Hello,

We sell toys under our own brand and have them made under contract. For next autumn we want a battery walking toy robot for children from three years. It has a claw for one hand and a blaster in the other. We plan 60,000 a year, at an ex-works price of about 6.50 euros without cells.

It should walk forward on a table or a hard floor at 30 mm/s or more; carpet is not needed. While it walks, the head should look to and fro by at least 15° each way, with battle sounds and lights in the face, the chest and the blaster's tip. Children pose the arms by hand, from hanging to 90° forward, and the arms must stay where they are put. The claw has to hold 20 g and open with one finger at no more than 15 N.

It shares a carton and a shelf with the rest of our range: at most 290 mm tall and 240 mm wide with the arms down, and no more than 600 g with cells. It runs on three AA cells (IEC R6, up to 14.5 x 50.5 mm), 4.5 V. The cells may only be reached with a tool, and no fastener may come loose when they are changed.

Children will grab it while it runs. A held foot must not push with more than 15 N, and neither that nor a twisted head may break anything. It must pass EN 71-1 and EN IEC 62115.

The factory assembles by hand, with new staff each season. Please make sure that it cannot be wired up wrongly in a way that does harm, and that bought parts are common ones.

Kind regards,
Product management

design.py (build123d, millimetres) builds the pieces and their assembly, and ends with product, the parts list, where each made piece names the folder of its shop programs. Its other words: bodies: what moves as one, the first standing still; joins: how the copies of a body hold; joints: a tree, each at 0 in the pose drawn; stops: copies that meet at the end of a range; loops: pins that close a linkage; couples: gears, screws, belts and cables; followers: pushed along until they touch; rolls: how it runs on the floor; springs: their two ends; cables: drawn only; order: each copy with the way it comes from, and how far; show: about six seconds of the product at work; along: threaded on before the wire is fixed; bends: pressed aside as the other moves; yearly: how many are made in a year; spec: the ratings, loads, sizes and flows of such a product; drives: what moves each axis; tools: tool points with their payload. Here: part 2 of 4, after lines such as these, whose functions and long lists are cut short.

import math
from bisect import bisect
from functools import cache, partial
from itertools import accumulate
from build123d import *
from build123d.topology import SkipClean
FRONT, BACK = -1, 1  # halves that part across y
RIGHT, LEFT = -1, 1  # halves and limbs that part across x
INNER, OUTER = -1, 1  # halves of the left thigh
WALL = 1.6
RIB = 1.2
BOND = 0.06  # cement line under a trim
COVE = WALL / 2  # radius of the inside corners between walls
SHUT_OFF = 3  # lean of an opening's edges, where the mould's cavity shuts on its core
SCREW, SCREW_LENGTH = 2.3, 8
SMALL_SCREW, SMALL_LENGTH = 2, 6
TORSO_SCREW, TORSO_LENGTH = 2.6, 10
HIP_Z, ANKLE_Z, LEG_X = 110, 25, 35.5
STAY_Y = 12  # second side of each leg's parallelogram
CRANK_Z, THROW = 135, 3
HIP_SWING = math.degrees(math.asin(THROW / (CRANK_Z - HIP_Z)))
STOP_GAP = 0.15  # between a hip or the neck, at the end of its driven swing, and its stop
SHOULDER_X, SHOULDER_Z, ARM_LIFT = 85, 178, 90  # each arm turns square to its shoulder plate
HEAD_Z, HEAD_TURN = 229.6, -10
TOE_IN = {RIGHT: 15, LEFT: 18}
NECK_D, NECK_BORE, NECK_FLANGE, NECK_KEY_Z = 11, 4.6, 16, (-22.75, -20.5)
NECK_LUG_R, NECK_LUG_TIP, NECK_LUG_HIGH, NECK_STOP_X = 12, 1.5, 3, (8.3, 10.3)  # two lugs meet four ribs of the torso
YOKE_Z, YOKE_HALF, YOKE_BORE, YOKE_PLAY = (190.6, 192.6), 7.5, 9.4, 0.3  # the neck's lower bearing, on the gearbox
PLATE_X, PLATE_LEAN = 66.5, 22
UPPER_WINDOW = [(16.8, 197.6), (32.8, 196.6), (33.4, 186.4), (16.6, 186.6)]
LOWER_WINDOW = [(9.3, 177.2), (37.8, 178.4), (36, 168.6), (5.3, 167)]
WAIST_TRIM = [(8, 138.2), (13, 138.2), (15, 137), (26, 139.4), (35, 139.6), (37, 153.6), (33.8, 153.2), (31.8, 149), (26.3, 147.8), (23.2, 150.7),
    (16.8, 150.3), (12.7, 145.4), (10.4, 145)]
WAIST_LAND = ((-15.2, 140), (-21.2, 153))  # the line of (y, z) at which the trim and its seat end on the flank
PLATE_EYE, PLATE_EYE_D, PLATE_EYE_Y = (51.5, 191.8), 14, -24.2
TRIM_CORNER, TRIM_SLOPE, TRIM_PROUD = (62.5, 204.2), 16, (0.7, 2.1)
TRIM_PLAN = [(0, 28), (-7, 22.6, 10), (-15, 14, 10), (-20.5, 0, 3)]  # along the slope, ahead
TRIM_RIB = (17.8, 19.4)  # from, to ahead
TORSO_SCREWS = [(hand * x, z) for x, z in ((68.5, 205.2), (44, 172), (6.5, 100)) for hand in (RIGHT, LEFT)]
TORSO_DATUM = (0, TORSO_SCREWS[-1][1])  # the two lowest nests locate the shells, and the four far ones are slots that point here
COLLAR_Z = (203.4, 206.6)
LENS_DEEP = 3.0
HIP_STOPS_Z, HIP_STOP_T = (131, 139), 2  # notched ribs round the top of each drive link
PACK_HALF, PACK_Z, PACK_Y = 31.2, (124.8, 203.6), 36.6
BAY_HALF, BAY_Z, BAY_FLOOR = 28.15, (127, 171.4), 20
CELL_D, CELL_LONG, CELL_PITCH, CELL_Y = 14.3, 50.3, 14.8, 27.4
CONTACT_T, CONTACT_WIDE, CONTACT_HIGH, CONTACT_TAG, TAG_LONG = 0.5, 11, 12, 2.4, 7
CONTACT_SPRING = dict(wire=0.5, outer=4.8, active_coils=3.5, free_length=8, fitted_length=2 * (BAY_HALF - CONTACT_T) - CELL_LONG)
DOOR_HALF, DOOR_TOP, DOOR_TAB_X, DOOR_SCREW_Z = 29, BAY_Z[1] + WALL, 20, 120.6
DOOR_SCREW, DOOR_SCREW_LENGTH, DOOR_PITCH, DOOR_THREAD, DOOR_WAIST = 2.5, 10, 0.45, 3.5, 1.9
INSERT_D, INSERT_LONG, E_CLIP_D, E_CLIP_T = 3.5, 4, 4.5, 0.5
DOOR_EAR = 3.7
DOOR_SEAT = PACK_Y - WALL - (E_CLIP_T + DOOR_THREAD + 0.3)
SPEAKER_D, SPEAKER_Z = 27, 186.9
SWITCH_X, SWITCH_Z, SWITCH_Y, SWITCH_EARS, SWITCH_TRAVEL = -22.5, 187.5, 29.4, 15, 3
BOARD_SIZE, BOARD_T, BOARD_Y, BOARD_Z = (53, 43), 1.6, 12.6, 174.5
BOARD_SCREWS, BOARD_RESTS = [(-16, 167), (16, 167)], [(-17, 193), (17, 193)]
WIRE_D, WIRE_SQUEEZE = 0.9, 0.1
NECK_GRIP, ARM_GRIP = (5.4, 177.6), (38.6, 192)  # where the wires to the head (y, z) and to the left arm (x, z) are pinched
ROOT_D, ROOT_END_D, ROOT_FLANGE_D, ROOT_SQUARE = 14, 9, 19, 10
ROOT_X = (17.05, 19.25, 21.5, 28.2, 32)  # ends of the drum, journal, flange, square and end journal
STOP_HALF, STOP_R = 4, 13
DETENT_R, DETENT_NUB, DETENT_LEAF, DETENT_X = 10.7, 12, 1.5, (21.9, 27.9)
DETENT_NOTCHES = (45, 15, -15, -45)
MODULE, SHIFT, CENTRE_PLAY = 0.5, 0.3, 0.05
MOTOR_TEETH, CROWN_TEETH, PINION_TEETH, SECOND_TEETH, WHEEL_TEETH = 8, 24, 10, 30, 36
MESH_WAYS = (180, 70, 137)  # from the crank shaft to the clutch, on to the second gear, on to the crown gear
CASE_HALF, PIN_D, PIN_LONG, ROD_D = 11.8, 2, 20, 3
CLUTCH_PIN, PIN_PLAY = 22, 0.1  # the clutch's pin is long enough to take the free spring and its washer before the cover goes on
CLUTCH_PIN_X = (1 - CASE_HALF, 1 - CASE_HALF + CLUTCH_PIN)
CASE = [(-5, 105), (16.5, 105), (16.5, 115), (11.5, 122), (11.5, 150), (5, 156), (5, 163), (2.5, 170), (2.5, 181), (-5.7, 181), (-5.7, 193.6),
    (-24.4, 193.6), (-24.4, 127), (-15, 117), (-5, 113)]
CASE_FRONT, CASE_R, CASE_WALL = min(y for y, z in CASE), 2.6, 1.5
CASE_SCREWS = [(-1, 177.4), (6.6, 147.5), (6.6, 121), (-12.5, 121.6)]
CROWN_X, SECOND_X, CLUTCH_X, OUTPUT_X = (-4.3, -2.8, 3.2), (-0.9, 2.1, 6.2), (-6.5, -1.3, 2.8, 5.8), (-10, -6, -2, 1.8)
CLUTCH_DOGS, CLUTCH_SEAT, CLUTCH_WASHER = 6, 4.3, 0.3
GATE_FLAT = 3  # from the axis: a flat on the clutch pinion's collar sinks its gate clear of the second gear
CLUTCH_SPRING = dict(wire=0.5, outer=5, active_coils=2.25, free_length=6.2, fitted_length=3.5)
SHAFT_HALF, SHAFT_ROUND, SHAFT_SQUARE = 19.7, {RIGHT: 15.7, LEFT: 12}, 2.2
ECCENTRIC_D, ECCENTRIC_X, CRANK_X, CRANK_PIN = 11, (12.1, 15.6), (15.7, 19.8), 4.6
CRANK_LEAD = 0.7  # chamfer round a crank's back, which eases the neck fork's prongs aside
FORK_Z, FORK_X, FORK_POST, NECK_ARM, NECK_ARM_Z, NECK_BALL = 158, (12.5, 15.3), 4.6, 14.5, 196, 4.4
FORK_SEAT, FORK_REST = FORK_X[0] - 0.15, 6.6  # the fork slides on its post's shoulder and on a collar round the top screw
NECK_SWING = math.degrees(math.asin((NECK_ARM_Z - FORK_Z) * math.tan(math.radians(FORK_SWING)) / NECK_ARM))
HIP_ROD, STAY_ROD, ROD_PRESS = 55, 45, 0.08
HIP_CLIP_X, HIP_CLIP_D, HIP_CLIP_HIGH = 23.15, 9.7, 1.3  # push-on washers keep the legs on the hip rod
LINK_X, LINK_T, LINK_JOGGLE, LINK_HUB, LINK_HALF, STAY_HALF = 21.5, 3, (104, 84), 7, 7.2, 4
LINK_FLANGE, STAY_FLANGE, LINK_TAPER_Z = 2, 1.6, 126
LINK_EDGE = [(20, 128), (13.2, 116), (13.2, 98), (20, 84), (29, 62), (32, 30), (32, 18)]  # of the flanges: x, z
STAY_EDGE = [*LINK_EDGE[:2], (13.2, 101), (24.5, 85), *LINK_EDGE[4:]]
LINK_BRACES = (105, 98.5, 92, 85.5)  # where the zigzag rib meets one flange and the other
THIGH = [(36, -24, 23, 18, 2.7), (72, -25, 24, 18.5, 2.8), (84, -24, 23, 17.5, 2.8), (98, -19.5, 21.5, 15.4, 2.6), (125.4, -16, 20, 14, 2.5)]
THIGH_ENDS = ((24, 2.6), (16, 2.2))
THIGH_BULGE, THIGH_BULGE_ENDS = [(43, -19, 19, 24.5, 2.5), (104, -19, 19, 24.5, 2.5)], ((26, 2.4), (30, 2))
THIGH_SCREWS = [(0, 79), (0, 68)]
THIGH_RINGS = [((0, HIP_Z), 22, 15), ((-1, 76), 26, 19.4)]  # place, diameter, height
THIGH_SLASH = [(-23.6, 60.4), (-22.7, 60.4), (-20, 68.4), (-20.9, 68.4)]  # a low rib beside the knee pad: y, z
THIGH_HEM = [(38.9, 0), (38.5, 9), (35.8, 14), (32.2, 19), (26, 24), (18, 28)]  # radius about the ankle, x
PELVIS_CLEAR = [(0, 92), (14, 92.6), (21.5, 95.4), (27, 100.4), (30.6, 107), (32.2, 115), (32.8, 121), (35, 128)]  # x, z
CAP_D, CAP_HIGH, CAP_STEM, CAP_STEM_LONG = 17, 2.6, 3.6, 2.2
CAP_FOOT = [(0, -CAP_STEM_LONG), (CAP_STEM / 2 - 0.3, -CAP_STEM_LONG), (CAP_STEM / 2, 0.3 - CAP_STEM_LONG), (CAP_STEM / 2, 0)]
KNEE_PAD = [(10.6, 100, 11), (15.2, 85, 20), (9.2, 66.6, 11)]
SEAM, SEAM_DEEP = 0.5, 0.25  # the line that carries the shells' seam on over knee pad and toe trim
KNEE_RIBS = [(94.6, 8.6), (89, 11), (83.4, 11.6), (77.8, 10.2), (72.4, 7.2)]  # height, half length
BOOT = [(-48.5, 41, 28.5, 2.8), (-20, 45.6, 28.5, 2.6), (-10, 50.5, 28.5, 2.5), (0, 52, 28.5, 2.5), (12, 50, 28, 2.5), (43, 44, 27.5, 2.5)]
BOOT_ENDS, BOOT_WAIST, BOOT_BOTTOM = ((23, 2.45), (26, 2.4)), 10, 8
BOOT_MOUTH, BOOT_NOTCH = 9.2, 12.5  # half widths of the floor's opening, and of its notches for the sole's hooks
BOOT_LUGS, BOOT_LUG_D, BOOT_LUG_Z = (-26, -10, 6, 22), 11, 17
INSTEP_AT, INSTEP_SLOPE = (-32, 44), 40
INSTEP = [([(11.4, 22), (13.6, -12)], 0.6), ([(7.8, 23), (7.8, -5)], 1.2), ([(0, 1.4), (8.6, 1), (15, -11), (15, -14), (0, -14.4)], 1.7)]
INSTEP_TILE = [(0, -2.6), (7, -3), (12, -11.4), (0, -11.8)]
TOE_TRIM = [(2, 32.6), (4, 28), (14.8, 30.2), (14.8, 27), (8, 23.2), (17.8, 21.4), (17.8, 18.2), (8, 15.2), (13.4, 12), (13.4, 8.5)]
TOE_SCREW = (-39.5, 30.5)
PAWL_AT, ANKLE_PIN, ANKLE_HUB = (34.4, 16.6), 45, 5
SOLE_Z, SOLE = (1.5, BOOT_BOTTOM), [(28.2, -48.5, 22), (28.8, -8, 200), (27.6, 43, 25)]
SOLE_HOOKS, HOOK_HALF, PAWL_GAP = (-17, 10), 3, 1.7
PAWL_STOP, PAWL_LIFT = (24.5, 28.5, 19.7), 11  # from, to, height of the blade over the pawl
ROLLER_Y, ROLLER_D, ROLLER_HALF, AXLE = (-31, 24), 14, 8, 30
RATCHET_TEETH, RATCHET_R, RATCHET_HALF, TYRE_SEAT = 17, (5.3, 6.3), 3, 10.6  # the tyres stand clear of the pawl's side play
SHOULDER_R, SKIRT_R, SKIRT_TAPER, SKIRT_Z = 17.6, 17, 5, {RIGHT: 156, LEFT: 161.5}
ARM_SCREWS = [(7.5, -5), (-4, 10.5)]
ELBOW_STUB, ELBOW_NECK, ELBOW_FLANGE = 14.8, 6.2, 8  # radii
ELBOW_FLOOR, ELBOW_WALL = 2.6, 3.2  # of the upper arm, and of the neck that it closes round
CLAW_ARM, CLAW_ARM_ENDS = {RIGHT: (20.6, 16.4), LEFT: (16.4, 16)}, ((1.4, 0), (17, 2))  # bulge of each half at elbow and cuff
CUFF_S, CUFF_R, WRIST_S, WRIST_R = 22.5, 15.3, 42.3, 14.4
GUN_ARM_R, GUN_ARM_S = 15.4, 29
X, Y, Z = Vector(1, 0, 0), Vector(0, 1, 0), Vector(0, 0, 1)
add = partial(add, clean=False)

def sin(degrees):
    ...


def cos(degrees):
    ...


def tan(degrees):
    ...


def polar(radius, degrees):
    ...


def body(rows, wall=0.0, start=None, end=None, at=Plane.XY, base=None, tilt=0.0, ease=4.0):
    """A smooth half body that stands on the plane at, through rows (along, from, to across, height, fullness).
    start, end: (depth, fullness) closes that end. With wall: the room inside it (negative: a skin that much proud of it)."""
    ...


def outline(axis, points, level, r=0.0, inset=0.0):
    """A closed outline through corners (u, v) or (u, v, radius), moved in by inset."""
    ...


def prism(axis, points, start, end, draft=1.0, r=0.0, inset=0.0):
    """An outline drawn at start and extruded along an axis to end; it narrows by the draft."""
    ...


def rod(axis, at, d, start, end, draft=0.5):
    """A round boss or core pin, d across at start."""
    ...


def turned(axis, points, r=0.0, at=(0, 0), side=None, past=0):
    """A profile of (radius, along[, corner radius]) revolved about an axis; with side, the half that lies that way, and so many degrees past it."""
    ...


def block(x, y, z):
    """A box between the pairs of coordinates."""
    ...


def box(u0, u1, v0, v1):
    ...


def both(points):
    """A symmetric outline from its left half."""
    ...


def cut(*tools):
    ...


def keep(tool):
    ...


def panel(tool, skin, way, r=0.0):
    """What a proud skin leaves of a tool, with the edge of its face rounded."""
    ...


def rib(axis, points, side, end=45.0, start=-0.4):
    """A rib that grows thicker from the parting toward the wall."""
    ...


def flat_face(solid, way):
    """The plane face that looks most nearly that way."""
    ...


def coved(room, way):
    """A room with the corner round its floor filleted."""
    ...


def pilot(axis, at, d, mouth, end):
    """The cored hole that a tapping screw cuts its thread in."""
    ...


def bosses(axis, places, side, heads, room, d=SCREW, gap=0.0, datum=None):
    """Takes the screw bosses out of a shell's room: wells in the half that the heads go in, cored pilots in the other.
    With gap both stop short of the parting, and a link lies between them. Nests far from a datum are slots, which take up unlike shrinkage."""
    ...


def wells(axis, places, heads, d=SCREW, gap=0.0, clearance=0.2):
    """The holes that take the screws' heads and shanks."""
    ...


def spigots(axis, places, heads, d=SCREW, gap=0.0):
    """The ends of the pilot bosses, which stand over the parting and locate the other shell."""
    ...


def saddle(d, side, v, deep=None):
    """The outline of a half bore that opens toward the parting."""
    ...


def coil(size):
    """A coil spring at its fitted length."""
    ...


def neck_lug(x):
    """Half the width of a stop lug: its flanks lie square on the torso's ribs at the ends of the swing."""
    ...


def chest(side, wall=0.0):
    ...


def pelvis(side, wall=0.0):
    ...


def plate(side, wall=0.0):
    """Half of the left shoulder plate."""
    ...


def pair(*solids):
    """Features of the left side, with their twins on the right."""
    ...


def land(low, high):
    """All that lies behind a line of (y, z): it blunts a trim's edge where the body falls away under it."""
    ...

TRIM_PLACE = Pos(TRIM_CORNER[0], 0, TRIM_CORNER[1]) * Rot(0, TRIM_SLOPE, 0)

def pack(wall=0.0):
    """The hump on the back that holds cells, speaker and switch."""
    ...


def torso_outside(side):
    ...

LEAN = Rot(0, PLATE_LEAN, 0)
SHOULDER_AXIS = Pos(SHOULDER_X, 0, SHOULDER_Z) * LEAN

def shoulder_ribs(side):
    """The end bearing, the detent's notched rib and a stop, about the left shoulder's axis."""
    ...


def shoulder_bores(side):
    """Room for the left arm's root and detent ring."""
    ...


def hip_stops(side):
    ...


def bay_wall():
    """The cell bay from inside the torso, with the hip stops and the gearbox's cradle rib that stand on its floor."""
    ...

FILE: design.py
@cache
def torso_inside(side):
    way_top = 104.6 if side == FRONT else 107.2
    with BuildPart() as inside:
        add([chest(side, WALL), pelvis(side, WALL)])
        add(pair(plate(side, WALL)))
        if side == BACK:
            add(pack(WALL))
            # Ahead of the cell bay, room for the contacts' tags
            add(prism(Y, both([(PACK_HALF, BAY_Z[1]), (PACK_HALF, PACK_Z[0] + 3 * WALL, 4)]), 3, BAY_FLOOR, 0.6, inset=WALL))
            # The pack's cove stops for the speaker and for the door's tabs
            add([prism(Y, box(x - half, x + half, DOOR_TOP - 1, DOOR_TOP + 3), BAY_FLOOR, PACK_Y - WALL, 1)
                for x, half in ((-DOOR_TAB_X, 3.8), (0, 7), (DOOR_TAB_X, 3.8))])
        room = inside.part
        cut(*pair(*(SHOULDER_AXIS * r for r in shoulder_ribs(side))))
        cut(rib(Y, box(-NECK_FLANGE / 2, NECK_FLANGE / 2, COLLAR_Z[0], COLLAR_Z[1]), side))  # neck bearing
        # Neck stops
        cut(*pair(rib(Y, box(*NECK_STOP_X, COLLAR_Z[0] - NECK_LUG_HIGH, COLLAR_Z[1]), side, start=neck_lug(0) * cos(NECK_SWING) + STOP_GAP)))
        # Hip stops, whose notches also hold the links' tops from outside, and hip rod bearings
        swung = LINK_HALF * cos(HIP_SWING) + (LINK_TAPER_Z - HIP_Z) * sin(HIP_SWING) + STOP_GAP
        cut(*(hip_stops(side) if side == FRONT else [bay_wall()]))
        if side == BACK:  # coves where the bay's flanks and foot meet the back wall
            curves = inside.edges().filter_by(GeomType.BSPLINE).filter_by_position(Axis.X, -PACK_HALF, PACK_HALF)
            fillet(curves.filter_by_position(Axis.Y, BAY_FLOOR, PACK_Y).filter_by_position(Axis.Z, PACK_Z[0], BAY_Z[1]).sort_by(SortBy.LENGTH)[-3:], COVE)
        for z in HIP_STOPS_Z:
            add(pair(prism(Y, box(LINK_X - 4, LINK_X + LINK_T / 2 + 0.55, z - 2, z + 2), -side * 0.8, side * swung, 1)))
        seat = HIP_CLIP_X + HIP_CLIP_HIGH + 0.25
        cut(*pair(rib(Y, box(seat, seat + 2, way_top - 1, HIP_Z + 5), side)))
        if side == FRONT:  # cradle of the gearbox
            for z in (CRANK_Z, FORK_Z):
                cut(rib(Y, box(-CASE_HALF - 2.4, CASE_HALF + 2.4, z - RIB / 2, z + RIB / 2), side, start=-CASE_FRONT - 4))
                add(prism(Y, box(-CASE_HALF - 0.1, CASE_HALF + 0.1, z - 1, z + 1), CASE_FRONT, CASE_FRONT + 5, -3))
        else:  # speaker seat, posts for board and switch
            cut(rod(Y, (0, SPEAKER_Z), SPEAKER_D + 2.6, PACK_Y - WALL - 2.4, 40, -1) - rod(Y, (0, SPEAKER_Z), SPEAKER_D + 0.2, 30, 41, 0))
            cut(*(rod(Y, at, 3, BOARD_Y, PACK_Y, -0.5) for at in BOARD_RESTS))
            posts = [(at, BOARD_Y, BAY_FLOOR) for at in BOARD_SCREWS] + [((SWITCH_X, SWITCH_Z + way * SWITCH_EARS / 2), SWITCH_Y, PACK_Y)
                for way in (-1, 1)]
            cut(*(rod(Y, at, 2 * SCREW, start, end, -0.5) for at, start, end in posts))
            add([pilot(Y, at, SMALL_SCREW, start - 1, end - 1.1) for at, start, end in posts])
        cut(*(rib(Y, box(x - 1, x + 1, z - 8, z - 2), side) for x, z in TORSO_SCREWS[-2:]))  # ties of the lowest bosses
        x, z = ARM_GRIP  # the ribs of both shells close on the blaster's wires
        cut(rib(Y, box(x - 0.7, x + 0.7, z - 2.5, z + 2.5), side))
        add(prism(X, saddle(WIRE_D - WIRE_SQUEEZE, side, z, 1.1), x - 1, x + 1, 0))
        bosses(Y, TORSO_SCREWS, side, BACK, room, TORSO_SCREW, datum=TORSO_DATUM)
        add(pair(*(SHOULDER_AXIS * b for b in shoulder_bores(side))))
        add(rod(Z, (0, 0), NECK_D + 0.3, COLLAR_Z[0] - 1, COLLAR_Z[1] + 3, 0))
        add(pair(prism(X, saddle(ROD_D + 0.04, side, HIP_Z), LINK_X, seat + 2.2, 0)))
        # Ways for the leg links
        add(pair(prism(Y, box(LINK_EDGE[2][0] - 1.8, LINK_X + 9, 90, way_top), -side, -LINK_HALF - 3.4 if side == FRONT else STAY_Y + 10,
            SHUT_OFF, 1.5)))
    return inside.part


def torso_spigots():
    return spigots(Y, TORSO_SCREWS, BACK, TORSO_SCREW)


def make_torso_front():
    with BuildPart() as shell:
        add(torso_outside(FRONT))
        cut(torso_inside(FRONT))
        add(torso_spigots())
    return shell.part


def make_torso_back():
    with BuildPart() as shell:
        add(torso_outside(BACK))
        cut(torso_inside(BACK))
    return shell.part


@cache
def chest_lens_outside():
    with BuildPart() as outside:
        add(prism(Y, both([(29, 191), (31, 184), (31, 165)]), -10, -45, 1, 3) & chest(FRONT, WALL + BOND))  # web
        add(pair(*((prism(Y, window, -15, -45, 1, 0.8, 0.15) & chest(FRONT, -1.0)).solid() for window in (UPPER_WINDOW, LOWER_WINDOW))))
    return outside.part


@cache
def chest_lens_inside():
    with BuildPart() as inside:
        add([chest(FRONT, LENS_DEEP), land((-25, 165), (-20.4, 198))])
        add(pair(*((prism(Y, window, -15, -45, 1, 0.8, 1.4) & chest(FRONT, 0.6)).solid() for window in (UPPER_WINDOW, LOWER_WINDOW))))
    return inside.part


def make_chest_lens():
    with BuildPart() as lens:
        add(chest_lens_outside())
        cut(chest_lens_inside())
    return lens.part


@cache
def waist_trim_outside():
    return (prism(Y, WAIST_TRIM, -5, -45, 0.5, 0.6) & chest(FRONT, -0.8)).solid()


@cache
def waist_trim_inside():
    return chest(FRONT, 0.5 - BOND).fuse(land(*WAIST_LAND))


def make_left_waist_trim():
    with BuildPart() as trim:
        add(waist_trim_outside())
        cut(waist_trim_inside())
    return trim.part


def make_right_waist_trim():
    with BuildPart() as trim:
        add(make_left_waist_trim().mirror(Plane.YZ))
    return trim.part


@cache
def shoulder_trim_outside(side):
    with BuildPart() as outside:
        add(TRIM_PLACE.inverse() * plate(side, -TRIM_PROUD[1]))
        add(panel(prism(Z, box(-25, 5, *(side * v for v in TRIM_RIB)), -1, 20, 1), TRIM_PLACE.inverse() * plate(side, -TRIM_PROUD[1] - 0.5), Z))
        keep(prism(Z, [*TRIM_PLAN, *((u, -v, *r) for u, v, *r in TRIM_PLAN[-2::-1])], 0, 20, 1))
    return outside.part


@cache
def shoulder_trim_inside():
    with BuildPart() as inside:
        add([TRIM_PLACE.inverse() * plate(side, -TRIM_PROUD[0] - BOND) for side in (FRONT, BACK)])
    return inside.part


def shoulder_trim(side):
    """Ends at the torso's seam, so that the shells come apart with their trims on."""
    with BuildPart() as trim:
        add(shoulder_trim_outside(side))
        cut(shoulder_trim_inside())
    return trim.part


def make_left_shoulder_trim():
    """Front of the left plate, and back of the right one."""
    return shoulder_trim(FRONT)


def make_right_shoulder_trim():
    """Front of the right plate, and back of the left one."""
    return shoulder_trim(BACK)


def make_round_insert():
    r = PLATE_EYE_D / 2
    with BuildPart() as insert:
        add(turned(Z, [*CAP_FOOT, (r, 0), (r - 0.1, 2, 0.8), (4.6, 2.2, 0.4),
            (3.8, 1.3), (2.9, 1.3), (2.2, 2.2, 0.6), (0, 2.3)]))
    return insert.part


def door_tabs():
    return [prism(X, [(PACK_Y - WALL, BAY_Z[1] - 0.6), (PACK_Y - 3.2, BAY_Z[1] - 0.4), (PACK_Y - 3.2, DOOR_TOP + 2.2),
        (PACK_Y - WALL - 0.5, DOOR_TOP + 2.2), (PACK_Y - WALL - 0.1, DOOR_TOP + 1.4), (PACK_Y - WALL - 0.1, DOOR_TOP), (PACK_Y - WALL, DOOR_TOP)],
        hand * DOOR_TAB_X - 3, hand * DOOR_TAB_X + 3, 0) for hand in (RIGHT, LEFT)]


def make_battery_door():
    foot, inner, way = DOOR_SCREW_Z - DOOR_EAR, PACK_Y - WALL, E_CLIP_D / 2 + 0.2
    with BuildPart() as door:
        add(prism(Y, both([(DOOR_HALF, DOOR_TOP, 0.5), (DOOR_HALF, PACK_Z[0] + 0.8, 2), (DOOR_EAR + 0.2, PACK_Z[0] + 0.8, 1),
            (DOOR_EAR + 0.2, foot - 0.2, 2)]), inner, PACK_Y, 2))
        add([prism(Y, box(-8, 8, z - 0.6, z + 0.6), PACK_Y, PACK_Y + 0.5, 15, 0.5) for z in (130, 133, 136)])  # thumb grip
        add(door_tabs())
        # The collar is open below, where the E-clip goes on
        add(prism(Y, both([(DOOR_EAR, DOOR_SCREW_Z + DOOR_EAR, 3.4), (DOOR_EAR, foot + 1, 0.4), (way, foot + 1, 0.4),
            (way, DOOR_SCREW_Z + way, way - 0.3)]), inner, DOOR_SEAT, 0.6))
        cut(rod(Y, (0, DOOR_SCREW_Z), DOOR_SCREW + 0.2, inner - 1, PACK_Y + 1, 0))
    return door.part


def contact_outline(cells):
    """The flat of a cell contact: barbed edges, and a solder tag on the single one."""
    half = (CONTACT_HIGH + (cells - 1) * CELL_PITCH) / 2
    edge = [(CONTACT_TAG / 2, -TAG_LONG, 0.5), (CONTACT_TAG / 2, 0, 0.3)] * (cells == 1) + [(half - 0.5, 0, 0.5), (half - 0.3, 4, 0.3),
        (half, 6, 0.3), (half - 0.3, 6.6, 0.3), (half - 0.3, CONTACT_WIDE + 0.5, 1)]
    return both(edge)


def make_contact(cells):
    with BuildPart() as contact:
        extrude(Face(Wire(outline(Z, contact_outline(cells), 0))), CONTACT_T, Z)
    return contact.part


def make_single_contact():
    return make_contact(1)


def make_double_contact():
    return make_contact(2)


def make_contact_spring():
    return coil(CONTACT_SPRING)


def make_board():
    """Sound and light board."""
    with BuildPart() as board:
        with BuildSketch():
            RectangleRounded(*BOARD_SIZE, 1)
            with Locations(*((x, z - BOARD_Z) for x, z in BOARD_SCREWS)):
                Circle(SMALL_SCREW / 2 + 0.1, mode=Mode.SUBTRACT)
        extrude(amount=BOARD_T)
    return board.part


# ---------------------------------------------------------------- gearbox and drive
def gear_train():
    """(y, z) of the crank shaft, the clutch, the second gear and the crown gear."""
    places = [(0, CRANK_Z)]
    for way, teeth in zip(MESH_WAYS, (WHEEL_TEETH, WHEEL_TEETH, SECOND_TEETH)):
        u, v = polar(MODULE * (teeth + PINION_TEETH) / 2 + CENTRE_PLAY, way)
        places.append((places[-1][0] + u, places[-1][1] + v))
    return places


OUTPUT_AT, CLUTCH_AT, SECOND_AT, CROWN_AT = gear_train()
MOTOR_Y, MOTOR_Z = CROWN_AT[0], CROWN_AT[1] + 14.1  # front face of the 130 motor, 20 x 15 x 25
RODS_AT = [(0, HIP_Z), (STAY_Y, HIP_Z)]
HUB_R = 2.3  # of the bosses that the gears run between
# The eccentric leads the cranks so that the head stands at HEAD_TURN when the feet are level
FORK_TILT = math.degrees(math.atan2(-NECK_ARM * sin(HEAD_TURN), NECK_ARM_Z - FORK_Z))
ECCENTRIC_LEAD = FORK_TILT + math.degrees(math.asin((FORK_Z - CRANK_Z) * sin(FORK_TILT) / THROW))
ECCENTRIC_AT = (THROW * sin(ECCENTRIC_LEAD), -THROW * cos(ECCENTRIC_LEAD))


def teeth(count, shift):
    """Involute teeth of 20 degrees, the first on +x, thinned for backlash."""
    pitch = MODULE * count / 2
    base, tip, root = pitch * cos(20), pitch + MODULE * (1 + shift), pitch - MODULE * (1.25 - shift)
    involute = lambda r: math.tan(a := math.acos(min(base / r, 1))) - a
    half = lambda r: math.degrees((MODULE * (math.pi / 2 + 2 * shift * tan(20)) - 0.03) / (2 * pitch) + involute(pitch) - involute(r))
    low = max(base, root)
    flank = [low, (low + tip) / 2, tip]
    edges = []
    for k in range(count):
        at = 360 * k / count
        up, down = [polar(r, at - half(r)) for r in flank], [polar(r, at + half(r)) for r in flank[::-1]]
        feet = polar(root, at - half(root)), polar(root, at + half(root)), polar(root, at + 360 / count - half(root))
        run = [Edge.make_three_point_arc(*up), Edge.make_line(up[-1], down[0]), Edge.make_three_point_arc(*down)]
        edges += [Edge.make_line(feet[0], up[0]), *run, Edge.make_line(down[-1], feet[1])] if low > root else run
        edges.append(Edge.make_line(feet[1], feet[2]))
    return Face(Wire(edges))


def toothed(count, start, end):
    """A pinion or wheel between two levels along x."""
    extrude(Plane.YZ.offset(start) * teeth(count, SHIFT if count <= PINION_TEETH else -SHIFT), end - start, X)


def bore(d, start, end, lead=0.25, waist=None):
    """A hole along x with a lead-in at both ends; a long one has draft both ways from its waist."""
    first, last = (d / 2 + (0 if waist is None else abs(x - waist) * tan(0.55)) for x in (start, end))
    return turned(X, [(0, start), (first + lead, start), (first, start + lead), *[(d / 2, waist)] * (waist is not None), (last, end - lead),
        (last + lead, end), (0, end)])


def recess(inner, outer, face, floor):
    """A ring pocket that keeps a wheel's web as thin as its rim."""
    lean = abs(floor - face) * tan(3)
    return turned(X, [(inner, face), (inner + lean, floor), (outer - lean, floor), (outer, face)])


def make_motor_pinion():
    with BuildPart() as pinion:
        toothed(MOTOR_TEETH, 0, 5)
        cut(bore(1.95, 0, 5, 0.15))
    return pinion.part


def make_crown_gear():
    back, face, end = CROWN_X
    with BuildPart() as gear:
        add(rod(X, (0, 0), 13.8, back, face, 0))
        tooth = prism(Y, [(face, -0.56), (face + 1.12, -0.1), (face + 1.12, 0.1), (face, 0.56)], 5.8, 6.85, 0)
        add([tooth.rotate(Axis.X, 360 * k / CROWN_TEETH) for k in range(CROWN_TEETH)])
        toothed(PINION_TEETH, face, end)
        cut(bore(PIN_D + 0.1, back, end))
    return gear.part


def make_second_gear():
    back, face, end = SECOND_X
    with BuildPart() as gear:
        toothed(SECOND_TEETH, back, face)
        toothed(PINION_TEETH, face, end)
        cut(recess(2.4, 5.4, back, back + 1.4), bore(PIN_D + 0.1, back, end))
    return gear.part


def dogs(play=0.0):
    """Ramped face teeth: at 0.12 N m on the crank they lift the wheel against its spring and slip."""
    face = CLUTCH_X[2]
    dog = prism(Y, [(face, -0.7 - play), (face + 0.55 + play, -0.15), (face + 0.55 + play, 0.15), (face, 0.7 + play)], 1.7 - play, 3.2 + play, 0)
    return [dog.rotate(Axis.X, 360 * k / CLUTCH_DOGS) for k in range(CLUTCH_DOGS)]


def make_clutch_pinion():
    start, collar, face, _ = CLUTCH_X
    with BuildPart() as pinion:
        toothed(PINION_TEETH, start, collar)
        add(rod(X, (0, 0), 6.8, collar, face, 0.5))
        add(dogs())
        cut(prism(X, box(-GATE_FLAT, GATE_FLAT, GATE_FLAT, 2 * GATE_FLAT), collar, face + 1, -0.5))
        cut(bore(PIN_D + 0.1, start, face))
    return pinion.part


def make_clutch_wheel():
    *_, face, end = CLUTCH_X
    with BuildPart() as wheel:
        toothed(WHEEL_TEETH, face, end)
        cut(rod(X, (0, 0), 13.6, end, CLUTCH_SEAT, 3))
        add(rod(X, (0, 0), 3.85, CLUTCH_SEAT, CLUTCH_SEAT + 2.2, 1))  # centres the spring
        cut(bore(PIN_D + 0.1, face, CLUTCH_SEAT + 2.2, 0.15), *dogs(0.03))
    return wheel.part


def make_clutch_spring():
    return coil(CLUTCH_SPRING)


def make_output_gear():
    start, back, face, end = OUTPUT_X
    with BuildPart() as gear:
        toothed(WHEEL_TEETH, back, face)
        add([rod(X, (0, 0), 6.6, back, start, 1), rod(X, (0, 0), 6.6, face, end, 1)])
        cut(recess(3.4, 6.8, back, back + 1.1), recess(3.4, 6.8, face, face - 1.1), bore(ROD_D - 0.04, start, end))
    return gear.part


def square(side):
    return box(-side / 2, side / 2, -side / 2, side / 2)


def make_crank_shaft():
    """Knurled under the output gear; its square ends clock the cranks 180 degrees apart."""
    with BuildPart() as shaft:
        add(rod(X, (0, 0), ROD_D, -SHAFT_HALF, SHAFT_HALF, 0))
        for hand in (RIGHT, LEFT):
            cut(prism(X, square(2 * ROD_D), hand * SHAFT_ROUND[hand], hand * SHAFT_HALF, 0) - prism(X, square(SHAFT_SQUARE), -SHAFT_HALF, SHAFT_HALF,
                0))
    return shaft.part


def crank_socket():
    return prism(X, square(SHAFT_SQUARE - 0.04), CRANK_X[0] - 1, CRANK_X[1], 0)


def make_crank():
    """Driven by the square, and shut in between the gearbox and the drive link.
    When both feet are pushed the same way the clutch cannot relieve the pins: 35 N on each foot is 21 MPa in them."""
    (back, face), radius, end = CRANK_X, CRANK_PIN / 2, LINK_X + LINK_T / 2
    with BuildPart() as crank:
        add(turned(X, [(0, back), (4.6 - CRANK_LEAD, back), (4.6, back + CRANK_LEAD), (4.5, face, 0.3), (0, face)]))
        add(turned(X, [(0, back), (radius + 0.8 - CRANK_LEAD, back), (radius + 0.8, back + CRANK_LEAD), (radius + 0.7, face, 0.3),
            (radius, face, 0.2), (radius, end - 0.3), (radius - 0.3, end), (0, end)], at=(0, THROW)))
        cut(rod(X, (0, THROW), 1.7, end, face - 2, 1))
        cut(crank_socket(), prism(X, square(SHAFT_SQUARE + 0.4), back, back + 0.3, 40))
    return crank.part


def make_eccentric():
    with BuildPart() as eccentric:
        add(rod(X, ECCENTRIC_AT, ECCENTRIC_D, *ECCENTRIC_X[::-1], 0.5))
        cut(prism(X, square(SHAFT_SQUARE + 0.04), *ECCENTRIC_X, 0))
    return eccentric.part


def make_neck_fork():
    """About its post: the wide fork rides on the eccentric, the narrow one on the neck's ball."""
    low, top, jaw, slot = CRANK_Z - FORK_Z, NECK_ARM_Z - FORK_Z, ECCENTRIC_D / 2 + 0.1, NECK_BALL / 2 + 0.1
    with BuildPart() as fork:
        add(prism(X, both([(slot, top - 3.5, 1), (slot, top + 3, 0.6), (slot + 2.2, top + 3, 0.8), (slot + 3.4, top - 5.5, 4), (3, top - 12, 4),
            (4.8, -4, 10), (5.4, low + 15.5, 3), (jaw + 4.8, low + 8.5, 4), (jaw + 3, low - 6, 1), (jaw, low - 6, 0.8), (jaw, low + 9.2, 5)]),
            *FORK_X, 0))
        cut(bore(FORK_POST + 0.2, *FORK_X))
    return fork.part


def grip_lug(clear=0.0, more=0.0):
    """The lugs of both halves leave a slot that the head's wires are pushed into."""
    y, z = NECK_GRIP
    return box(CASE[8][0] - 0.5 + clear, y + 2.2 + more, z - 0.9 - more, z + 0.9 + more)


@cache
def gearbox_outside(side):
    with BuildPart() as outside:
        add(prism(X, CASE, 0, side * CASE_HALF, 0.7, CASE_R))
        add(prism(X, grip_lug(), 0, side * 3, 0.7, 0.3))
        add(prism(X, box(CASE[9][0] - 0.8, YOKE_HALF, *YOKE_Z), 0, side * YOKE_HALF, 0.7, 0.3))
        if side == LEFT:
            add(rod(X, CLUTCH_AT, 6.5, CASE_HALF, CLUTCH_PIN_X[1] + PIN_PLAY + 0.9, 70))  # closes the clutch pin's seat
            add([rod(X, (0, FORK_Z), 7.5, CASE_HALF, FORK_SEAT, 0), rod(X, (0, FORK_Z), FORK_POST, CASE_HALF, FORK_X[1] + 0.2, 0)])
            add(rod(X, CASE_SCREWS[0], FORK_REST, CASE_HALF, FORK_SEAT, 3))
            cut(pilot(X, (0, FORK_Z), SCREW, FORK_X[1] + 1, 7.2))
            wells(X, CASE_SCREWS, LEFT)
        else:
            add(rod(X, OUTPUT_AT, 6.6, -CASE_HALF, 0.2 - CRANK_X[0], 1))
        cut(*(rod(X, at, ROD_D + play, side * 7, side * 20, -0.5) for at, play in ((OUTPUT_AT, 0.12), *((at, -ROD_PRESS) for at in RODS_AT))))
        cut(*(rod(X, at, ROD_D + 0.8, side * (CASE_HALF + 0.1), side * (CASE_HALF - 0.4), 45) for at in RODS_AT))
        # The motor's round side shows through
        cut(prism(X, box(MOTOR_Y - 5.2, MOTOR_Y + 5.2, MOTOR_Z + 1, MOTOR_Z + 24), side * 8, side * 20, -1, 2))
    return outside.part


@cache
def gearbox_inside(side):
    floor = CASE_HALF - WALL
    motor_back, top = MOTOR_Y + 7.5, CASE[10][1]  # a rib runs round the motor, and parts its room from the gears'
    room = prism(X, [*CASE[:9], (motor_back, CASE[8][1]), (motor_back, MOTOR_Z, 0.5), (CASE_FRONT, MOTOR_Z), *CASE[12:]], -side, side * floor, 0.7,
        CASE_R, CASE_WALL)
    motor_room = prism(X, box(CASE_FRONT + CASE_WALL, motor_back + 0.25, MOTOR_Z - 0.2, top - CASE_WALL), -side, side * floor, 0.7, 1)
    ends = {RIGHT: (CROWN_X[0] - 0.15, SECOND_X[0] - 0.15, CLUTCH_X[0]),
        LEFT: (CROWN_X[2] + 0.15, SECOND_X[2] + 0.15, CLUTCH_SEAT + CLUTCH_SPRING["fitted_length"] + CLUTCH_WASHER)}[side]
    floors = (side * (PIN_LONG / 2 + 0.2),) * 2 + (CLUTCH_PIN_X[side == LEFT] + side * PIN_PLAY,)
    with BuildPart() as inside:
        add([coved(room, X * side), coved(motor_room, X * side)])
        cut(*(rod(X, at, 2 * HUB_R, end, side * CASE_HALF, -0.5) for at, end in zip((CROWN_AT, SECOND_AT, CLUTCH_AT), ends)))
        cut(*(rod(X, at, 6.4, side * 8, side * CASE_HALF, -1) for at in RODS_AT))
        if side == LEFT:
            cut(rod(X, OUTPUT_AT, 6, 7.2, CASE_HALF, -1))
        cut(rod(X, (0, FORK_Z), 5, side * 6, side * CASE_HALF, -0.5))
        bosses(X, CASE_SCREWS, side, LEFT, room)
        for at, end, deep in zip((CROWN_AT, SECOND_AT, CLUTCH_AT), ends, floors):  # the pins' seats, with a lead-in
            add([rod(X, at, PIN_D + 0.02, deep, -side, -0.5), rod(X, at, PIN_D + 0.9, end - side * 0.1, end + side * 0.4, 45)])
        add(rod(Z, (0, 0), YOKE_BORE, YOKE_Z[0] - 2, YOKE_Z[1] + 2, 0)
            & prism(X, box(-YOKE_HALF, YOKE_HALF, YOKE_Z[0] - 1, YOKE_Z[1] + 1), -side, side * YOKE_HALF, SHUT_OFF))
        add(prism(X, grip_lug(0.9, 0.3), -side, side * (WIRE_D - WIRE_SQUEEZE), 1))
        add(rod(Z, (0, MOTOR_Y), 6.1, MOTOR_Z - 2, MOTOR_Z + 1, 0))
        add(prism(X, box(MOTOR_Y - 5.2, MOTOR_Y + 5.2, MOTOR_Z + 24.5, MOTOR_Z + 30), side * 8.6, -side, -SHUT_OFF))
    return inside.part


def gearbox_spigots():
    return spigots(X, CASE_SCREWS, LEFT)


def make_gearbox_base():
    with BuildPart() as shell:
        add(gearbox_outside(RIGHT))
        cut(gearbox_inside(RIGHT))
        add(gearbox_spigots())
    return shell.part


def make_gearbox_cover():
    with BuildPart() as shell:
        add(gearbox_outside(LEFT))
        cut(gearbox_inside(LEFT))
    return shell.part


# ---------------------------------------------------------------- legs, about the left leg's seam
def joggle(low, high):
    """A link seen along y, between two offsets from its middle: it steps out from the pelvis into the leg."""
    line = [(LINK_X - LEG_X, CRANK_Z + 50), (LINK_X - LEG_X, LINK_JOGGLE[0]), (0, LINK_JOGGLE[1]), (0, 0)]
    lift = lambda d: [(x + d, z + d * 0.42, 3 * (0 < k < 3)) for k, (x, z) in enumerate(line)]
    return prism(Y, lift(low) + lift(high)[::-1], -20, 20, 0)


def link(points, edge, pockets):
    """What both links share: the stepped web, its flanges, and hubs for the hip rod and the ankle pin."""
    x, half, edge = LINK_X - LEG_X, LINK_T / 2, [(u - LEG_X, z) for u, z in edge]
    add(prism(X, points, half + 0.5, -LEG_X + CASE_HALF, 0.6))
    keep(joggle(-20, half))
    cut(prism(Y, [(-LEG_X, CRANK_Z + 20), (edge[0][0], CRANK_Z + 20), *edge, (-LEG_X, edge[-1][1])], -20, 20, 0))
    cut(*((pocket & joggle(-30, -half)).solid() for pocket in pockets))
    add([rod(X, (0, HIP_Z), LINK_HUB, x, CASE_HALF + 0.3 - LEG_X, 0.7),
        *(rod(X, (0, ANKLE_Z), LINK_HUB, half, hand * ANKLE_HUB, 0.7) for hand in (INNER, OUTER))])
    cut(Pos(0, 0, ANKLE_Z) * bore(ROD_D + 0.15, -ANKLE_HUB, ANKLE_HUB, 0.3, half))


def pocket(points, floor, inset=0.0):
    """The room between a link's flanges and ribs, drawn at the floor and wider toward the open side."""
    return prism(X, points, floor, -LEG_X + CASE_HALF, -0.6, 0.8, inset)

def hip_bore(end):
    return Pos(0, 0, HIP_Z) * bore(ROD_D + 0.15, CASE_HALF + 0.3 - LEG_X, end, 0.3, LINK_X - LEG_X + LINK_T / 2 - 0.5)


def make_drive_link():
    """Stiff enough, at 0.1 mm a newton, that the clutch slips when a foot is held; the zigzag rib takes the twist in the step.
    The top tapers so that its edges lie flat on the hip stops."""
    top, x, slot = CRANK_Z + 9, LINK_X - LEG_X, CRANK_PIN / 2 + 0.1
    w, (a, b, c, d), web = LINK_HALF - LINK_FLANGE + RIB / 2, LINK_BRACES, -LINK_T / 2
    with BuildPart() as drive:
        link(both([(LINK_HALF - (top - LINK_TAPER_Z) * tan(HIP_SWING), top, 4), (LINK_HALF + 0.15, LINK_TAPER_Z, 20), (LINK_HALF, 60, 50),
            (4.6, ANKLE_Z - 4.2, 4)]), LINK_EDGE, [pocket(points, web, RIB / 2) for points in (
                box(-w, w, HIP_Z + RIB / 2, CRANK_Z), [(-w, a), (w, b), (w, HIP_Z - RIB / 2), (-w, HIP_Z - RIB / 2)], [(-w, a), (-w, c), (w, b)],
                [(w, b), (-w, c), (w, d)], [(-w, c), (-w, 60), (w, 60), (w, d)], both([(w, 60), (3.8, ANKLE_Z + 4)]))])
        cut(hip_bore(x + LINK_T / 2))
        cut(prism(X, box(-slot, slot, CRANK_Z - THROW - slot - 0.3, CRANK_Z + THROW + slot + 0.3), -30, 0, 0, slot - 0.1))
        cut(*(rod(X, at, 2 * SCREW + 0.1, -5, 5, 0) for at in THIGH_SCREWS))
    return drive.part


def make_stay():
    w, end = STAY_HALF - STAY_FLANGE, HIP_CLIP_X + HIP_CLIP_HIGH - 0.2 - LEG_X
    with BuildPart() as stay:
        link([(u, v, 3.7) for u, v in box(-STAY_HALF, STAY_HALF, ANKLE_Z - STAY_HALF, HIP_Z + STAY_HALF)], STAY_EDGE,
            [pocket(box(-w, w, low, high), -LINK_T / 2) for low, high in ((ANKLE_Z + 4, 60), (60 + RIB, HIP_Z - 4))])
        add(rod(X, (0, HIP_Z), LINK_HUB - 1, LINK_X - LEG_X, end, 0.7))  # runs on the torso's rib
        cut(hip_bore(end))
    return stay.part


def sideways(rows, side, wall, ends):
    half = body(rows, wall, *ends, at=Plane((0, 0, 0), x_dir=Z, z_dir=INNER * X))
    return half if side == INNER else half.mirror(Plane.YZ)


@cache
def thigh(side, wall=0.0):
    return sideways(THIGH, side, wall, THIGH_ENDS)


def pelvis_scoop(grow=0.0):
    """Room for the pelvis to stand, and the thigh to swing beside it."""
    edge = [(x - LEG_X, z, 8) for x, z in PELVIS_CLEAR[1:-1]]
    return prism(Y, [(-LEG_X, PELVIS_CLEAR[0][1]), *edge, (PELVIS_CLEAR[-1][0] - LEG_X, PELVIS_CLEAR[-1][1]), (-LEG_X, 132)], -30, 30, 0, inset=-grow)


@cache
def thigh_outside(side):
    with BuildPart() as outside:
        add(thigh(side))
        if side == OUTER:
            add([turned(X, [(0, 4), (d / 2 + 0.8, 4), (d / 2, high, 2), (0, high)], at=at) for at, d, high in THIGH_RINGS])
            add(panel(prism(X, THIGH_SLASH, 1, 18, 0.6, 0.3, -0.1), thigh(side, -0.4), X))
            cut(*(rod(X, at, CAP_STEM + 0.1, high - 3, high + 1, 0) for at, d, high in THIGH_RINGS))
        else:
            add(sideways(THIGH_BULGE, side, 0, THIGH_BULGE_ENDS))
            cut(pelvis_scoop())
            cut(prism(X, box(-LINK_HALF - 0.4, STAY_Y + STAY_HALF + 1, 85.4, 135), 1, -30, -1, 1))  # way for the links
            wells(X, THIGH_SCREWS, INNER, gap=LINK_T / 2)
    return outside.part


@cache
def thigh_inside(side):
    with BuildPart() as inside:
        add(thigh(side, WALL))
        if side == OUTER:
            add([turned(X, [(0, 5), (d / 2 - 1.2, 5), (d / 2 - WALL - 0.2, high - WALL, 0.6), (0, high - WALL)], at=at)
                for at, d, high in THIGH_RINGS])
        else:
            add(sideways(THIGH_BULGE, side, WALL, THIGH_BULGE_ENDS))
            cut(pelvis_scoop(WALL))
        bosses(X, THIGH_SCREWS, side, INNER, inside.part, gap=LINK_T / 2)
        hem = [(r, side * x, 6) for r, x in THIGH_HEM[1:-1]]
        add(turned(X, [(0, -side), (THIGH_HEM[0][0], -side), *hem, (THIGH_HEM[-1][0], side * THIGH_HEM[-1][1]), (0, side * THIGH_HEM[-1][1])],
            at=(0, ANKLE_Z)))
    return inside.part


def thigh_spigots():
    return spigots(X, THIGH_SCREWS, INNER, gap=LINK_T / 2)


@cache
def make_left_thigh_outer():
    with BuildPart() as shell:
        add(thigh_outside(OUTER))
        cut(thigh_inside(OUTER))
        add(thigh_spigots())
    return shell.part


@cache
def make_left_thigh_inner():
    with BuildPart() as shell:
        add(thigh_outside(INNER))
        cut(thigh_inside(INNER))
    return shell.part


def mirrored(piece):
    with BuildPart() as twin:
        add(piece.mirror(Plane.YZ))
    return twin.part


def make_right_thigh_outer():
    return mirrored(make_left_thigh_outer())


def make_right_thigh_inner():
    return mirrored(make_left_thigh_inner())


def make_side_cap():
    with BuildPart() as cap:
        add(turned(Z, [*CAP_FOOT, (CAP_D / 2, 0), (CAP_D / 2 - 0.1, 0.9, 0.6),
            (4, CAP_HIGH, 14), (0, CAP_HIGH)]))
    return cap.part


def seam_line(*floors):
    """A fine groove down the front of the leg, cut as deep as the given skins."""
    return prism(Y, box(-SEAM / 2, SEAM / 2, 0, HIP_Z - 5), -10, -60, 0).cut(*floors)


@cache
def knee_pad_outside():
    dome = lambda proud: body([(z, -half - proud - 0.8, half + proud + 0.8, proud - front, n)
        for z, front, _, half, n in [(54, -24.4, 0, 18.2, 2.8), *THIGH[1:4], (110, -16.2, 0, 14.2, 2.5)]], at=Plane((0, 0, 0), x_dir=Z, z_dir=-Y))
    with BuildPart() as outside:
        add(panel(prism(Y, both(KNEE_PAD), -5, -40, 1, inset=-0.3), dome(1.9), -Y, 0.8))
        cut(seam_line(dome(1.9 - SEAM_DEEP)))
        ribs = dome(2.9)
        add([panel(prism(Y, box(-half, half, z - 2.3, z + 2.3), -6, -40, 0.5, 2.1), ribs, -Y, 0.8) for z, half in KNEE_RIBS])
        cut(seam_line(dome(2.9 - SEAM_DEEP)))
    return outside.part


@cache
def knee_pad_inside():
    with BuildPart() as inside:
        add([thigh(side, -BOND) for side in (INNER, OUTER)])
        add(land((-20.6, 72), (-17.2, 98)))
    return inside.part


def make_knee_pad():
    with BuildPart() as pad:
        add(knee_pad_outside())
        cut(knee_pad_inside())
    return pad.part


@cache
def boot(side, wall=0.0):
    half = body([(y, BOOT_WAIST - high, BOOT_WAIST + high, wide, n) for y, high, wide, n in BOOT], wall, *BOOT_ENDS,
        at=Plane((0, 0, 0), x_dir=Y, z_dir=X))
    return half if side == OUTER else half.mirror(Plane.YZ)


def boot_floor(side, z, slope):
    """All that lies under a face of the boot's floor, which slopes for draft."""
    return prism(Y, [(-side * 2, z - 2 * tan(slope)), (side * 35, z + 35 * tan(slope)), (side * 35, -60), (-side * 2, -60)], -60, 60, 0)


@cache
def boot_outside(side):
    instep = Pos(0, *INSTEP_AT) * Rot(INSTEP_SLOPE, 0, 0)
    with BuildPart() as outside:
        add(boot(side))
        for points, proud in INSTEP:
            add((instep * prism(Z, both(points), -8, 8, 20, 1.5, -3.8) & boot(side, -proud)).solid())
        add((instep * prism(Z, both(INSTEP_TILE), -2, 8, 10, 1.2, -1.1) & boot(side, -2.2)).solid())
        add([panel(rod(X, (y, BOOT_LUG_Z), BOOT_LUG_D + 0.4, side * 12, side * 35, 1), boot(side, -1.2), X * side, 0.8) for y in BOOT_LUGS])
        cut(boot_floor(side, BOOT_BOTTOM, 0.6))
        if side == INNER:
            wells(X, [TOE_SCREW], INNER)
            wells(X, [PAWL_AT], INNER, gap=PAWL_GAP)
    return outside.part


@cache
def boot_inside(side):
    room = boot(side, WALL)
    with BuildPart() as inside:
        add(room)
        cut(boot_floor(side, BOOT_BOTTOM + WALL - 0.15, 0.6))
        fillet([edge for edge in flat_face(inside.part, -Z).edges() if side * (edge @ 0.5).X > 0], COVE)
        cut(*(rod(X, (y, ANKLE_Z), 6, side * (ANKLE_HUB + 0.2), side * 35, -0.5) for y in (0, STAY_Y)))
        if side == INNER:  # keeps the pawl from falling over centre when the toy is turned up
            cut(rib(X, box(*PAWL_STOP, PAWL_STOP[2] + RIB), side))
        bosses(X, [TOE_SCREW], side, INNER, room)
        bosses(X, [PAWL_AT], side, INNER, room, gap=PAWL_GAP)
        add([rod(X, (y, ANKLE_Z), ROD_D + 0.02, side * (ANKLE_PIN / 2 + 0.3), 0, -0.5) for y in (0, STAY_Y)])
        add(prism(X, box(ROLLER_Y[0] - 8.8, ROLLER_Y[1] + 8.8, 5, BOOT_BOTTOM + 3), side * BOOT_MOUTH, -side, -SHUT_OFF))  # open to the rollers
        for y in SOLE_HOOKS:  # notches with a lead-in hold the sole's hooks fore and aft
            add(prism(X, box(y - HOOK_HALF - 0.3, y + HOOK_HALF + 0.3, 5.5, BOOT_BOTTOM + 2.6), -side, side * BOOT_NOTCH, 1))
            add(prism(X, box(y - HOOK_HALF - 1, y + HOOK_HALF + 1, 6, BOOT_BOTTOM + 2.8), side * (BOOT_MOUTH - 0.2), side * (BOOT_MOUTH + 0.8), 45))
        add(prism(X, box(-LINK_HALF - 5.6, STAY_Y + 10.3, 49, 68), -side, side * (2.4 if side == OUTER else 7.4), SHUT_OFF))  # way for the links
    return inside.part


def boot_spigots():
    return spigots(X, [TOE_SCREW], INNER) + spigots(X, [PAWL_AT], INNER, gap=PAWL_GAP)


@cache
def make_left_boot_outer():
    with BuildPart() as shell:
        add(boot_outside(OUTER))
        cut(boot_inside(OUTER))
        add(boot_spigots())
    return shell.part


@cache
def make_left_boot_inner():
    with BuildPart() as shell:
        add(boot_outside(INNER))
        cut(boot_inside(INNER))
    return shell.part


def make_right_boot_outer():
    return mirrored(make_left_boot_outer())


def make_right_boot_inner():
    return mirrored(make_left_boot_inner())


@cache
def toe_trim_outside():
    with BuildPart() as outside:
        add([boot(side, -1.3) for side in (INNER, OUTER)])
        keep(prism(Y, both(TOE_TRIM), -36, -55, 1, 1.1, -0.2))
        cut(seam_line(*(boot(side, SEAM_DEEP - 1.3) for side in (INNER, OUTER))))
    return outside.part


@cache
def toe_trim_inside():
    with BuildPart() as inside:
        add([boot(side, -BOND) for side in (INNER, OUTER)])
    return inside.part


def make_toe_trim():
    with BuildPart() as trim:
        add(toe_trim_outside())
        cut(toe_trim_inside())
    return trim.part


def sole_windows():
    """Openings for the rollers, and under the hooks that catch over the boot's floor."""
    rollers = [prism(Z, box(-ROLLER_HALF - 0.3, ROLLER_HALF + 0.3, y - 7, y + 7), 0, 5, 0) for y in ROLLER_Y]
    return rollers + [prism(Z, box(hand * (BOOT_NOTCH - 0.2), hand * (BOOT_NOTCH + 2.7), y - HOOK_HALF - 0.2, y + HOOK_HALF + 0.2),
        BOOT_BOTTOM + WALL + 0.1, 0, -SHUT_OFF) for hand in (RIGHT, LEFT) for y in SOLE_HOOKS]


def make_sole():
    bottom, top = SOLE_Z
    floor, hook = bottom + WALL, BOOT_BOTTOM + WALL + 0.1
    with BuildPart() as sole:
        add(prism(Z, both(SOLE), top, bottom, 6))
        cut(coved(prism(Z, both(SOLE), top, floor, 6, inset=WALL), -Z))
        for hand in (RIGHT, LEFT):  # axle saddles and hooks
            for y in ROLLER_Y:
                add(prism(Z, box(hand * (ROLLER_HALF + 0.4), hand * (AXLE / 2 + 1.6), y - 2.4, y + 2.4), floor, top, 1))
                cut(prism(X, [(y - 1.3, top + 1), (y - 1.05, ROLLER_D / 2 - 1, 1), (y + 1.05, ROLLER_D / 2 - 1, 1), (y + 1.3, top + 1)], 0,
                    hand * (AXLE / 2 + 0.2), 0))
            for y in SOLE_HOOKS:
                add(prism(Z, box(hand * (BOOT_NOTCH - 2.3), hand * (BOOT_NOTCH + 2.4), y - HOOK_HALF, y + HOOK_HALF), floor, hook + 1.4, 0.5))
        cut(*sole_windows())
    return sole.part


def make_roller():
    with BuildPart() as roller:
        add(turned(X, [(0, -ROLLER_HALF), (ROLLER_D / 2 - 0.1, -ROLLER_HALF, 0.6), (ROLLER_D / 2, 0), (ROLLER_D / 2 - 0.1, ROLLER_HALF, 0.6),
            (0, ROLLER_HALF)]))
        cut(*(recess(2.2, ROLLER_D / 2 - 1.5, hand * ROLLER_HALF, hand * 0.8)
            for hand in (RIGHT, LEFT)), bore(PIN_D + 0.2, -ROLLER_HALF, ROLLER_HALF))
    return roller.part


def make_ratchet_roller():
    root, tip = RATCHET_R
    step = 360 / RATCHET_TEETH
    with BuildPart() as roller:
        add(prism(X, [polar(r, 90 + k * step + turn) for k in range(RATCHET_TEETH) for r, turn in ((tip, 0), (tip, 3), (root + 0.1, step))],
            -RATCHET_HALF, RATCHET_HALF, 0))
        add([rod(X, (0, 0), TYRE_SEAT, hand * RATCHET_HALF, hand * ROLLER_HALF, 0.5) for hand in (RIGHT, LEFT)])
        cut(*(recess(2.1, TYRE_SEAT / 2 - 1.2, hand * ROLLER_HALF, hand * 1) for hand in (RIGHT, LEFT)), bore(PIN_D + 0.2, -ROLLER_HALF, ROLLER_HALF))
    return roller.part


def make_tyre():
    """Stretched on its seat."""
    with BuildPart() as tyre:
        add(turned(X, [(TYRE_SEAT / 2 - 0.2, RATCHET_HALF), (ROLLER_D / 2, RATCHET_HALF), (ROLLER_D / 2 - 0.05, ROLLER_HALF - 0.2, 0.6),
            (TYRE_SEAT / 2 - 0.25, ROLLER_HALF - 0.2)]))
    return tyre.part


def make_pawl():
    """About its post: it lies in the ratchet by its own weight."""
    tip = (ROLLER_Y[1] - PAWL_AT[0] + RATCHET_R[0] * cos(88) + 0.1, ROLLER_D / 2 - PAWL_AT[1] + RATCHET_R[0] + 0.35)
    with BuildPart() as pawl:
        add(rod(X, (0, 0), 7.6, -1.5, 1.5, 0))
        add(prism(X, [tip, (tip[0] + 0.5, tip[1] + 0.05), (-6.5, -2.2), (0, -2), (0, 3), (tip[0] - 1, 1, 1.5), (tip[0] - 0.8, -2)], -1.5, 1.5, 0))
        cut(bore(2 * SCREW + 0.3, -1.5, 1.5))
    return pawl.part


# ---------------------------------------------------------------- arms
# Upper arms are drawn as left arms about the shoulder's centre; the right one is mirrored.
def root_square(play, start, end):
    return prism(X, [polar((ROOT_SQUARE + play) / math.sqrt(2), 90 * k) for k in range(4)], start, end, 0, 1.5)


def thimble(axis, radius, taper, long, side, past):
    """Half of a ball that runs out against an axis into a sleeve; past: degrees beyond the parting."""
    turn, foot = polar(radius, -taper), (radius / cos(taper) - long * tan(taper), -long)
    edges = [Edge.make_three_point_arc((0, radius), polar(radius, 45), turn),
        *(Edge.make_line(a, b) for a, b in ((turn, foot), (foot, (0, -long)), ((0, -long), (0, radius))))]
    out = axis.cross(side) * -cos(past) - side * sin(past)
    return Solid.revolve(Plane((0, 0, 0), x_dir=out, z_dir=out.cross(axis)) * Face(Wire(edges)), 180 + 2 * past, Axis((0, 0, 0), axis))


def drum(side, wall=0.0):
    """The shoulder: a drum that stands on the plate, with a round end."""
    return LEAN * (thimble(X, SHOULDER_R - wall, 0, 20, Y * side, 6 * bool(wall)) & prism(Y, box(wall - ROOT_X[0], 25, -25, 25), -3 * side, 25 * side,
        0.7))


def skirt(side, hand, wall=0.0):
    """The sleeve that hangs from the shoulder, with a floor round the elbow's neck."""
    r, floor = SKIRT_R - wall, SKIRT_Z[hand] - SHOULDER_Z
    cone = turned(Z, [(0, -25), (r - 25 * tan(SKIRT_TAPER), -25), (r - 2 * tan(SKIRT_TAPER), -2), (0, -2)], side=Y * side, past=5 * bool(wall))
    return cone & prism(Y, box(-25, 25, floor, 0), -3 * side, 25 * side, 0.7)


@cache
def upper_arm_outside(side, hand):
    face, journal, flange, key, end = ROOT_X
    with BuildPart() as root:
        add(turned(X, [(0, -6), (ROOT_D / 2, -6), (ROOT_D / 2, -journal), (ROOT_FLANGE_D / 2, -journal - 0.05), (ROOT_FLANGE_D / 2, -flange + 0.05),
            (ROOT_END_D / 2, -flange - 0.05),
                       (ROOT_END_D / 2, 0.4 - end), (ROOT_END_D / 2 - 0.4, -end), (0, 0.1 - end)], side=Y * side))
        add(root_square(0, -flange + 0.5, 0.1 - key) & block((-50, 0), (0, side * 20), (-20, 20)))
        add(prism(Y, box(-flange + 0.1, -journal - 0.1, -STOP_R, -7), 0, side * STOP_HALF, 0.6))
    with BuildPart() as outside:
        add([drum(side), skirt(side, hand), LEAN * root.part])
        if side == BACK:
            wells(Y, ARM_SCREWS, BACK)
    return outside.part


@cache
def upper_arm_inside(side, hand):
    hem, (_, journal, *_, end) = SKIRT_Z[hand] - SHOULDER_Z, ROOT_X
    with BuildPart() as inside:
        add([drum(side, WALL), skirt(side, hand, WALL)])
        keep(prism(Y, box(-30, 30, hem + ELBOW_FLOOR, 30), -3 * side, 25 * side, 0.7))
        for way in (Vector(-cos(PLATE_LEAN), 0, sin(PLATE_LEAN)), -Z):  # the drum's flat end, and the floor
            fillet(flat_face(inside.part, way).edges().filter_by(GeomType.LINE, reverse=True), COVE)
        add(LEAN * turned(X, [(0, -6), (4, -6), (4, -journal), (3, -journal - 1), (3, -end - 1), (0, -end - 2)], side=Y * side, past=7))
        bosses(Y, ARM_SCREWS, side, BACK, inside.part)
        add(rod(Z, (0, 0), 2 * ELBOW_NECK + 0.1, hem + ELBOW_FLOOR + 1, hem - 2, 0))
        if side == FRONT:  # notch for the elbow's key
            key = -(ELBOW_NECK + 1) * sin(TOE_IN[hand])
            add(prism(Y, box(key - 1.7, key + 1.7, hem - 1.5, hem + ELBOW_FLOOR + 0.8), -ELBOW_FLANGE - 0.3, -2, -SHUT_OFF))
    return inside.part


def upper_arm_spigots():
    return spigots(Y, ARM_SCREWS, BACK)


def upper_arm(side, hand):
    with BuildPart() as shell:
        add(upper_arm_outside(side, hand))
        cut(upper_arm_inside(side, hand))
        if side == FRONT:
            add(upper_arm_spigots())
    return shell.part if hand == LEFT else mirrored(shell.part)


def make_left_upper_arm_front():
    return upper_arm(FRONT, LEFT)


def make_left_upper_arm_back():
    return upper_arm(BACK, LEFT)


def make_right_upper_arm_front():
    return upper_arm(FRONT, RIGHT)


def make_right_upper_arm_back():
    return upper_arm(BACK, RIGHT)


def make_detent_ring():
    """Keyed on the arm's root; the nubs of its two curved leaves click from notch to notch every 30 degrees.
    Each leaf bends 0.9 mm over 14 mm, a strain of 1%; together they hold 0.13 N m."""
    long, inner, hub = DETENT_X[1] - DETENT_X[0], DETENT_R - DETENT_LEAF, 7.9
    with BuildPart() as ring:
        with BuildSketch(Plane.YZ):
            Circle(DETENT_R)
            Circle(inner, mode=Mode.SUBTRACT)
            with PolarLocations(0, 2, DETENT_NOTCHES[0]):
                Polygon((0, 0), polar(20, 10), polar(20, 50), polar(20, 85), align=None, mode=Mode.SUBTRACT)
                Polygon(polar(7, 85), polar(DETENT_R - 0.2, 85), polar(DETENT_R - 0.2, 97), polar(7, 100), align=None)
            with PolarLocations(DETENT_NUB - 1.3, 2, DETENT_NOTCHES[0]):
                Circle(1.3)
            Circle(hub)
        extrude(amount=long / 2, both=True)
        cut(root_square(-0.05, -long, long))
    return ring.part


def along(points, side, past=0):
    """A profile of (radius, s) turned about the forearm, the half on that side."""
    return turned(Y, [(r, -s, *rest) for r, s, *rest in points], side=X * side, past=past)


def sleeve(side, hand, wall=0.0):
    """The forearm from the elbow to the wrist."""
    past = 5 * bool(wall)
    if hand == LEFT:
        return [thimble(Y, GUN_ARM_R - wall, 1, GUN_ARM_S - wall, X * side, past)]
    elbow_high, cuff_high = CLAW_ARM[side]
    half = body([(-CUFF_S, -16, 16, cuff_high, 2), (-6, -17, 17, elbow_high - 0.6, 2), (17, -17, 17, elbow_high, 2)], wall, *CLAW_ARM_ENDS,
        at=Plane((0, 0, 0), x_dir=Y, z_dir=X), ease=1.2)
    cuff = along([(0, CUFF_S - 5), (CUFF_R - wall, CUFF_S - 5), (WRIST_R - wall, WRIST_S - 0.5 - wall, 4.5 - wall), (0, WRIST_S - wall)], side, past)
    return [half if side == LEFT else half.mirror(Plane.YZ), cuff]
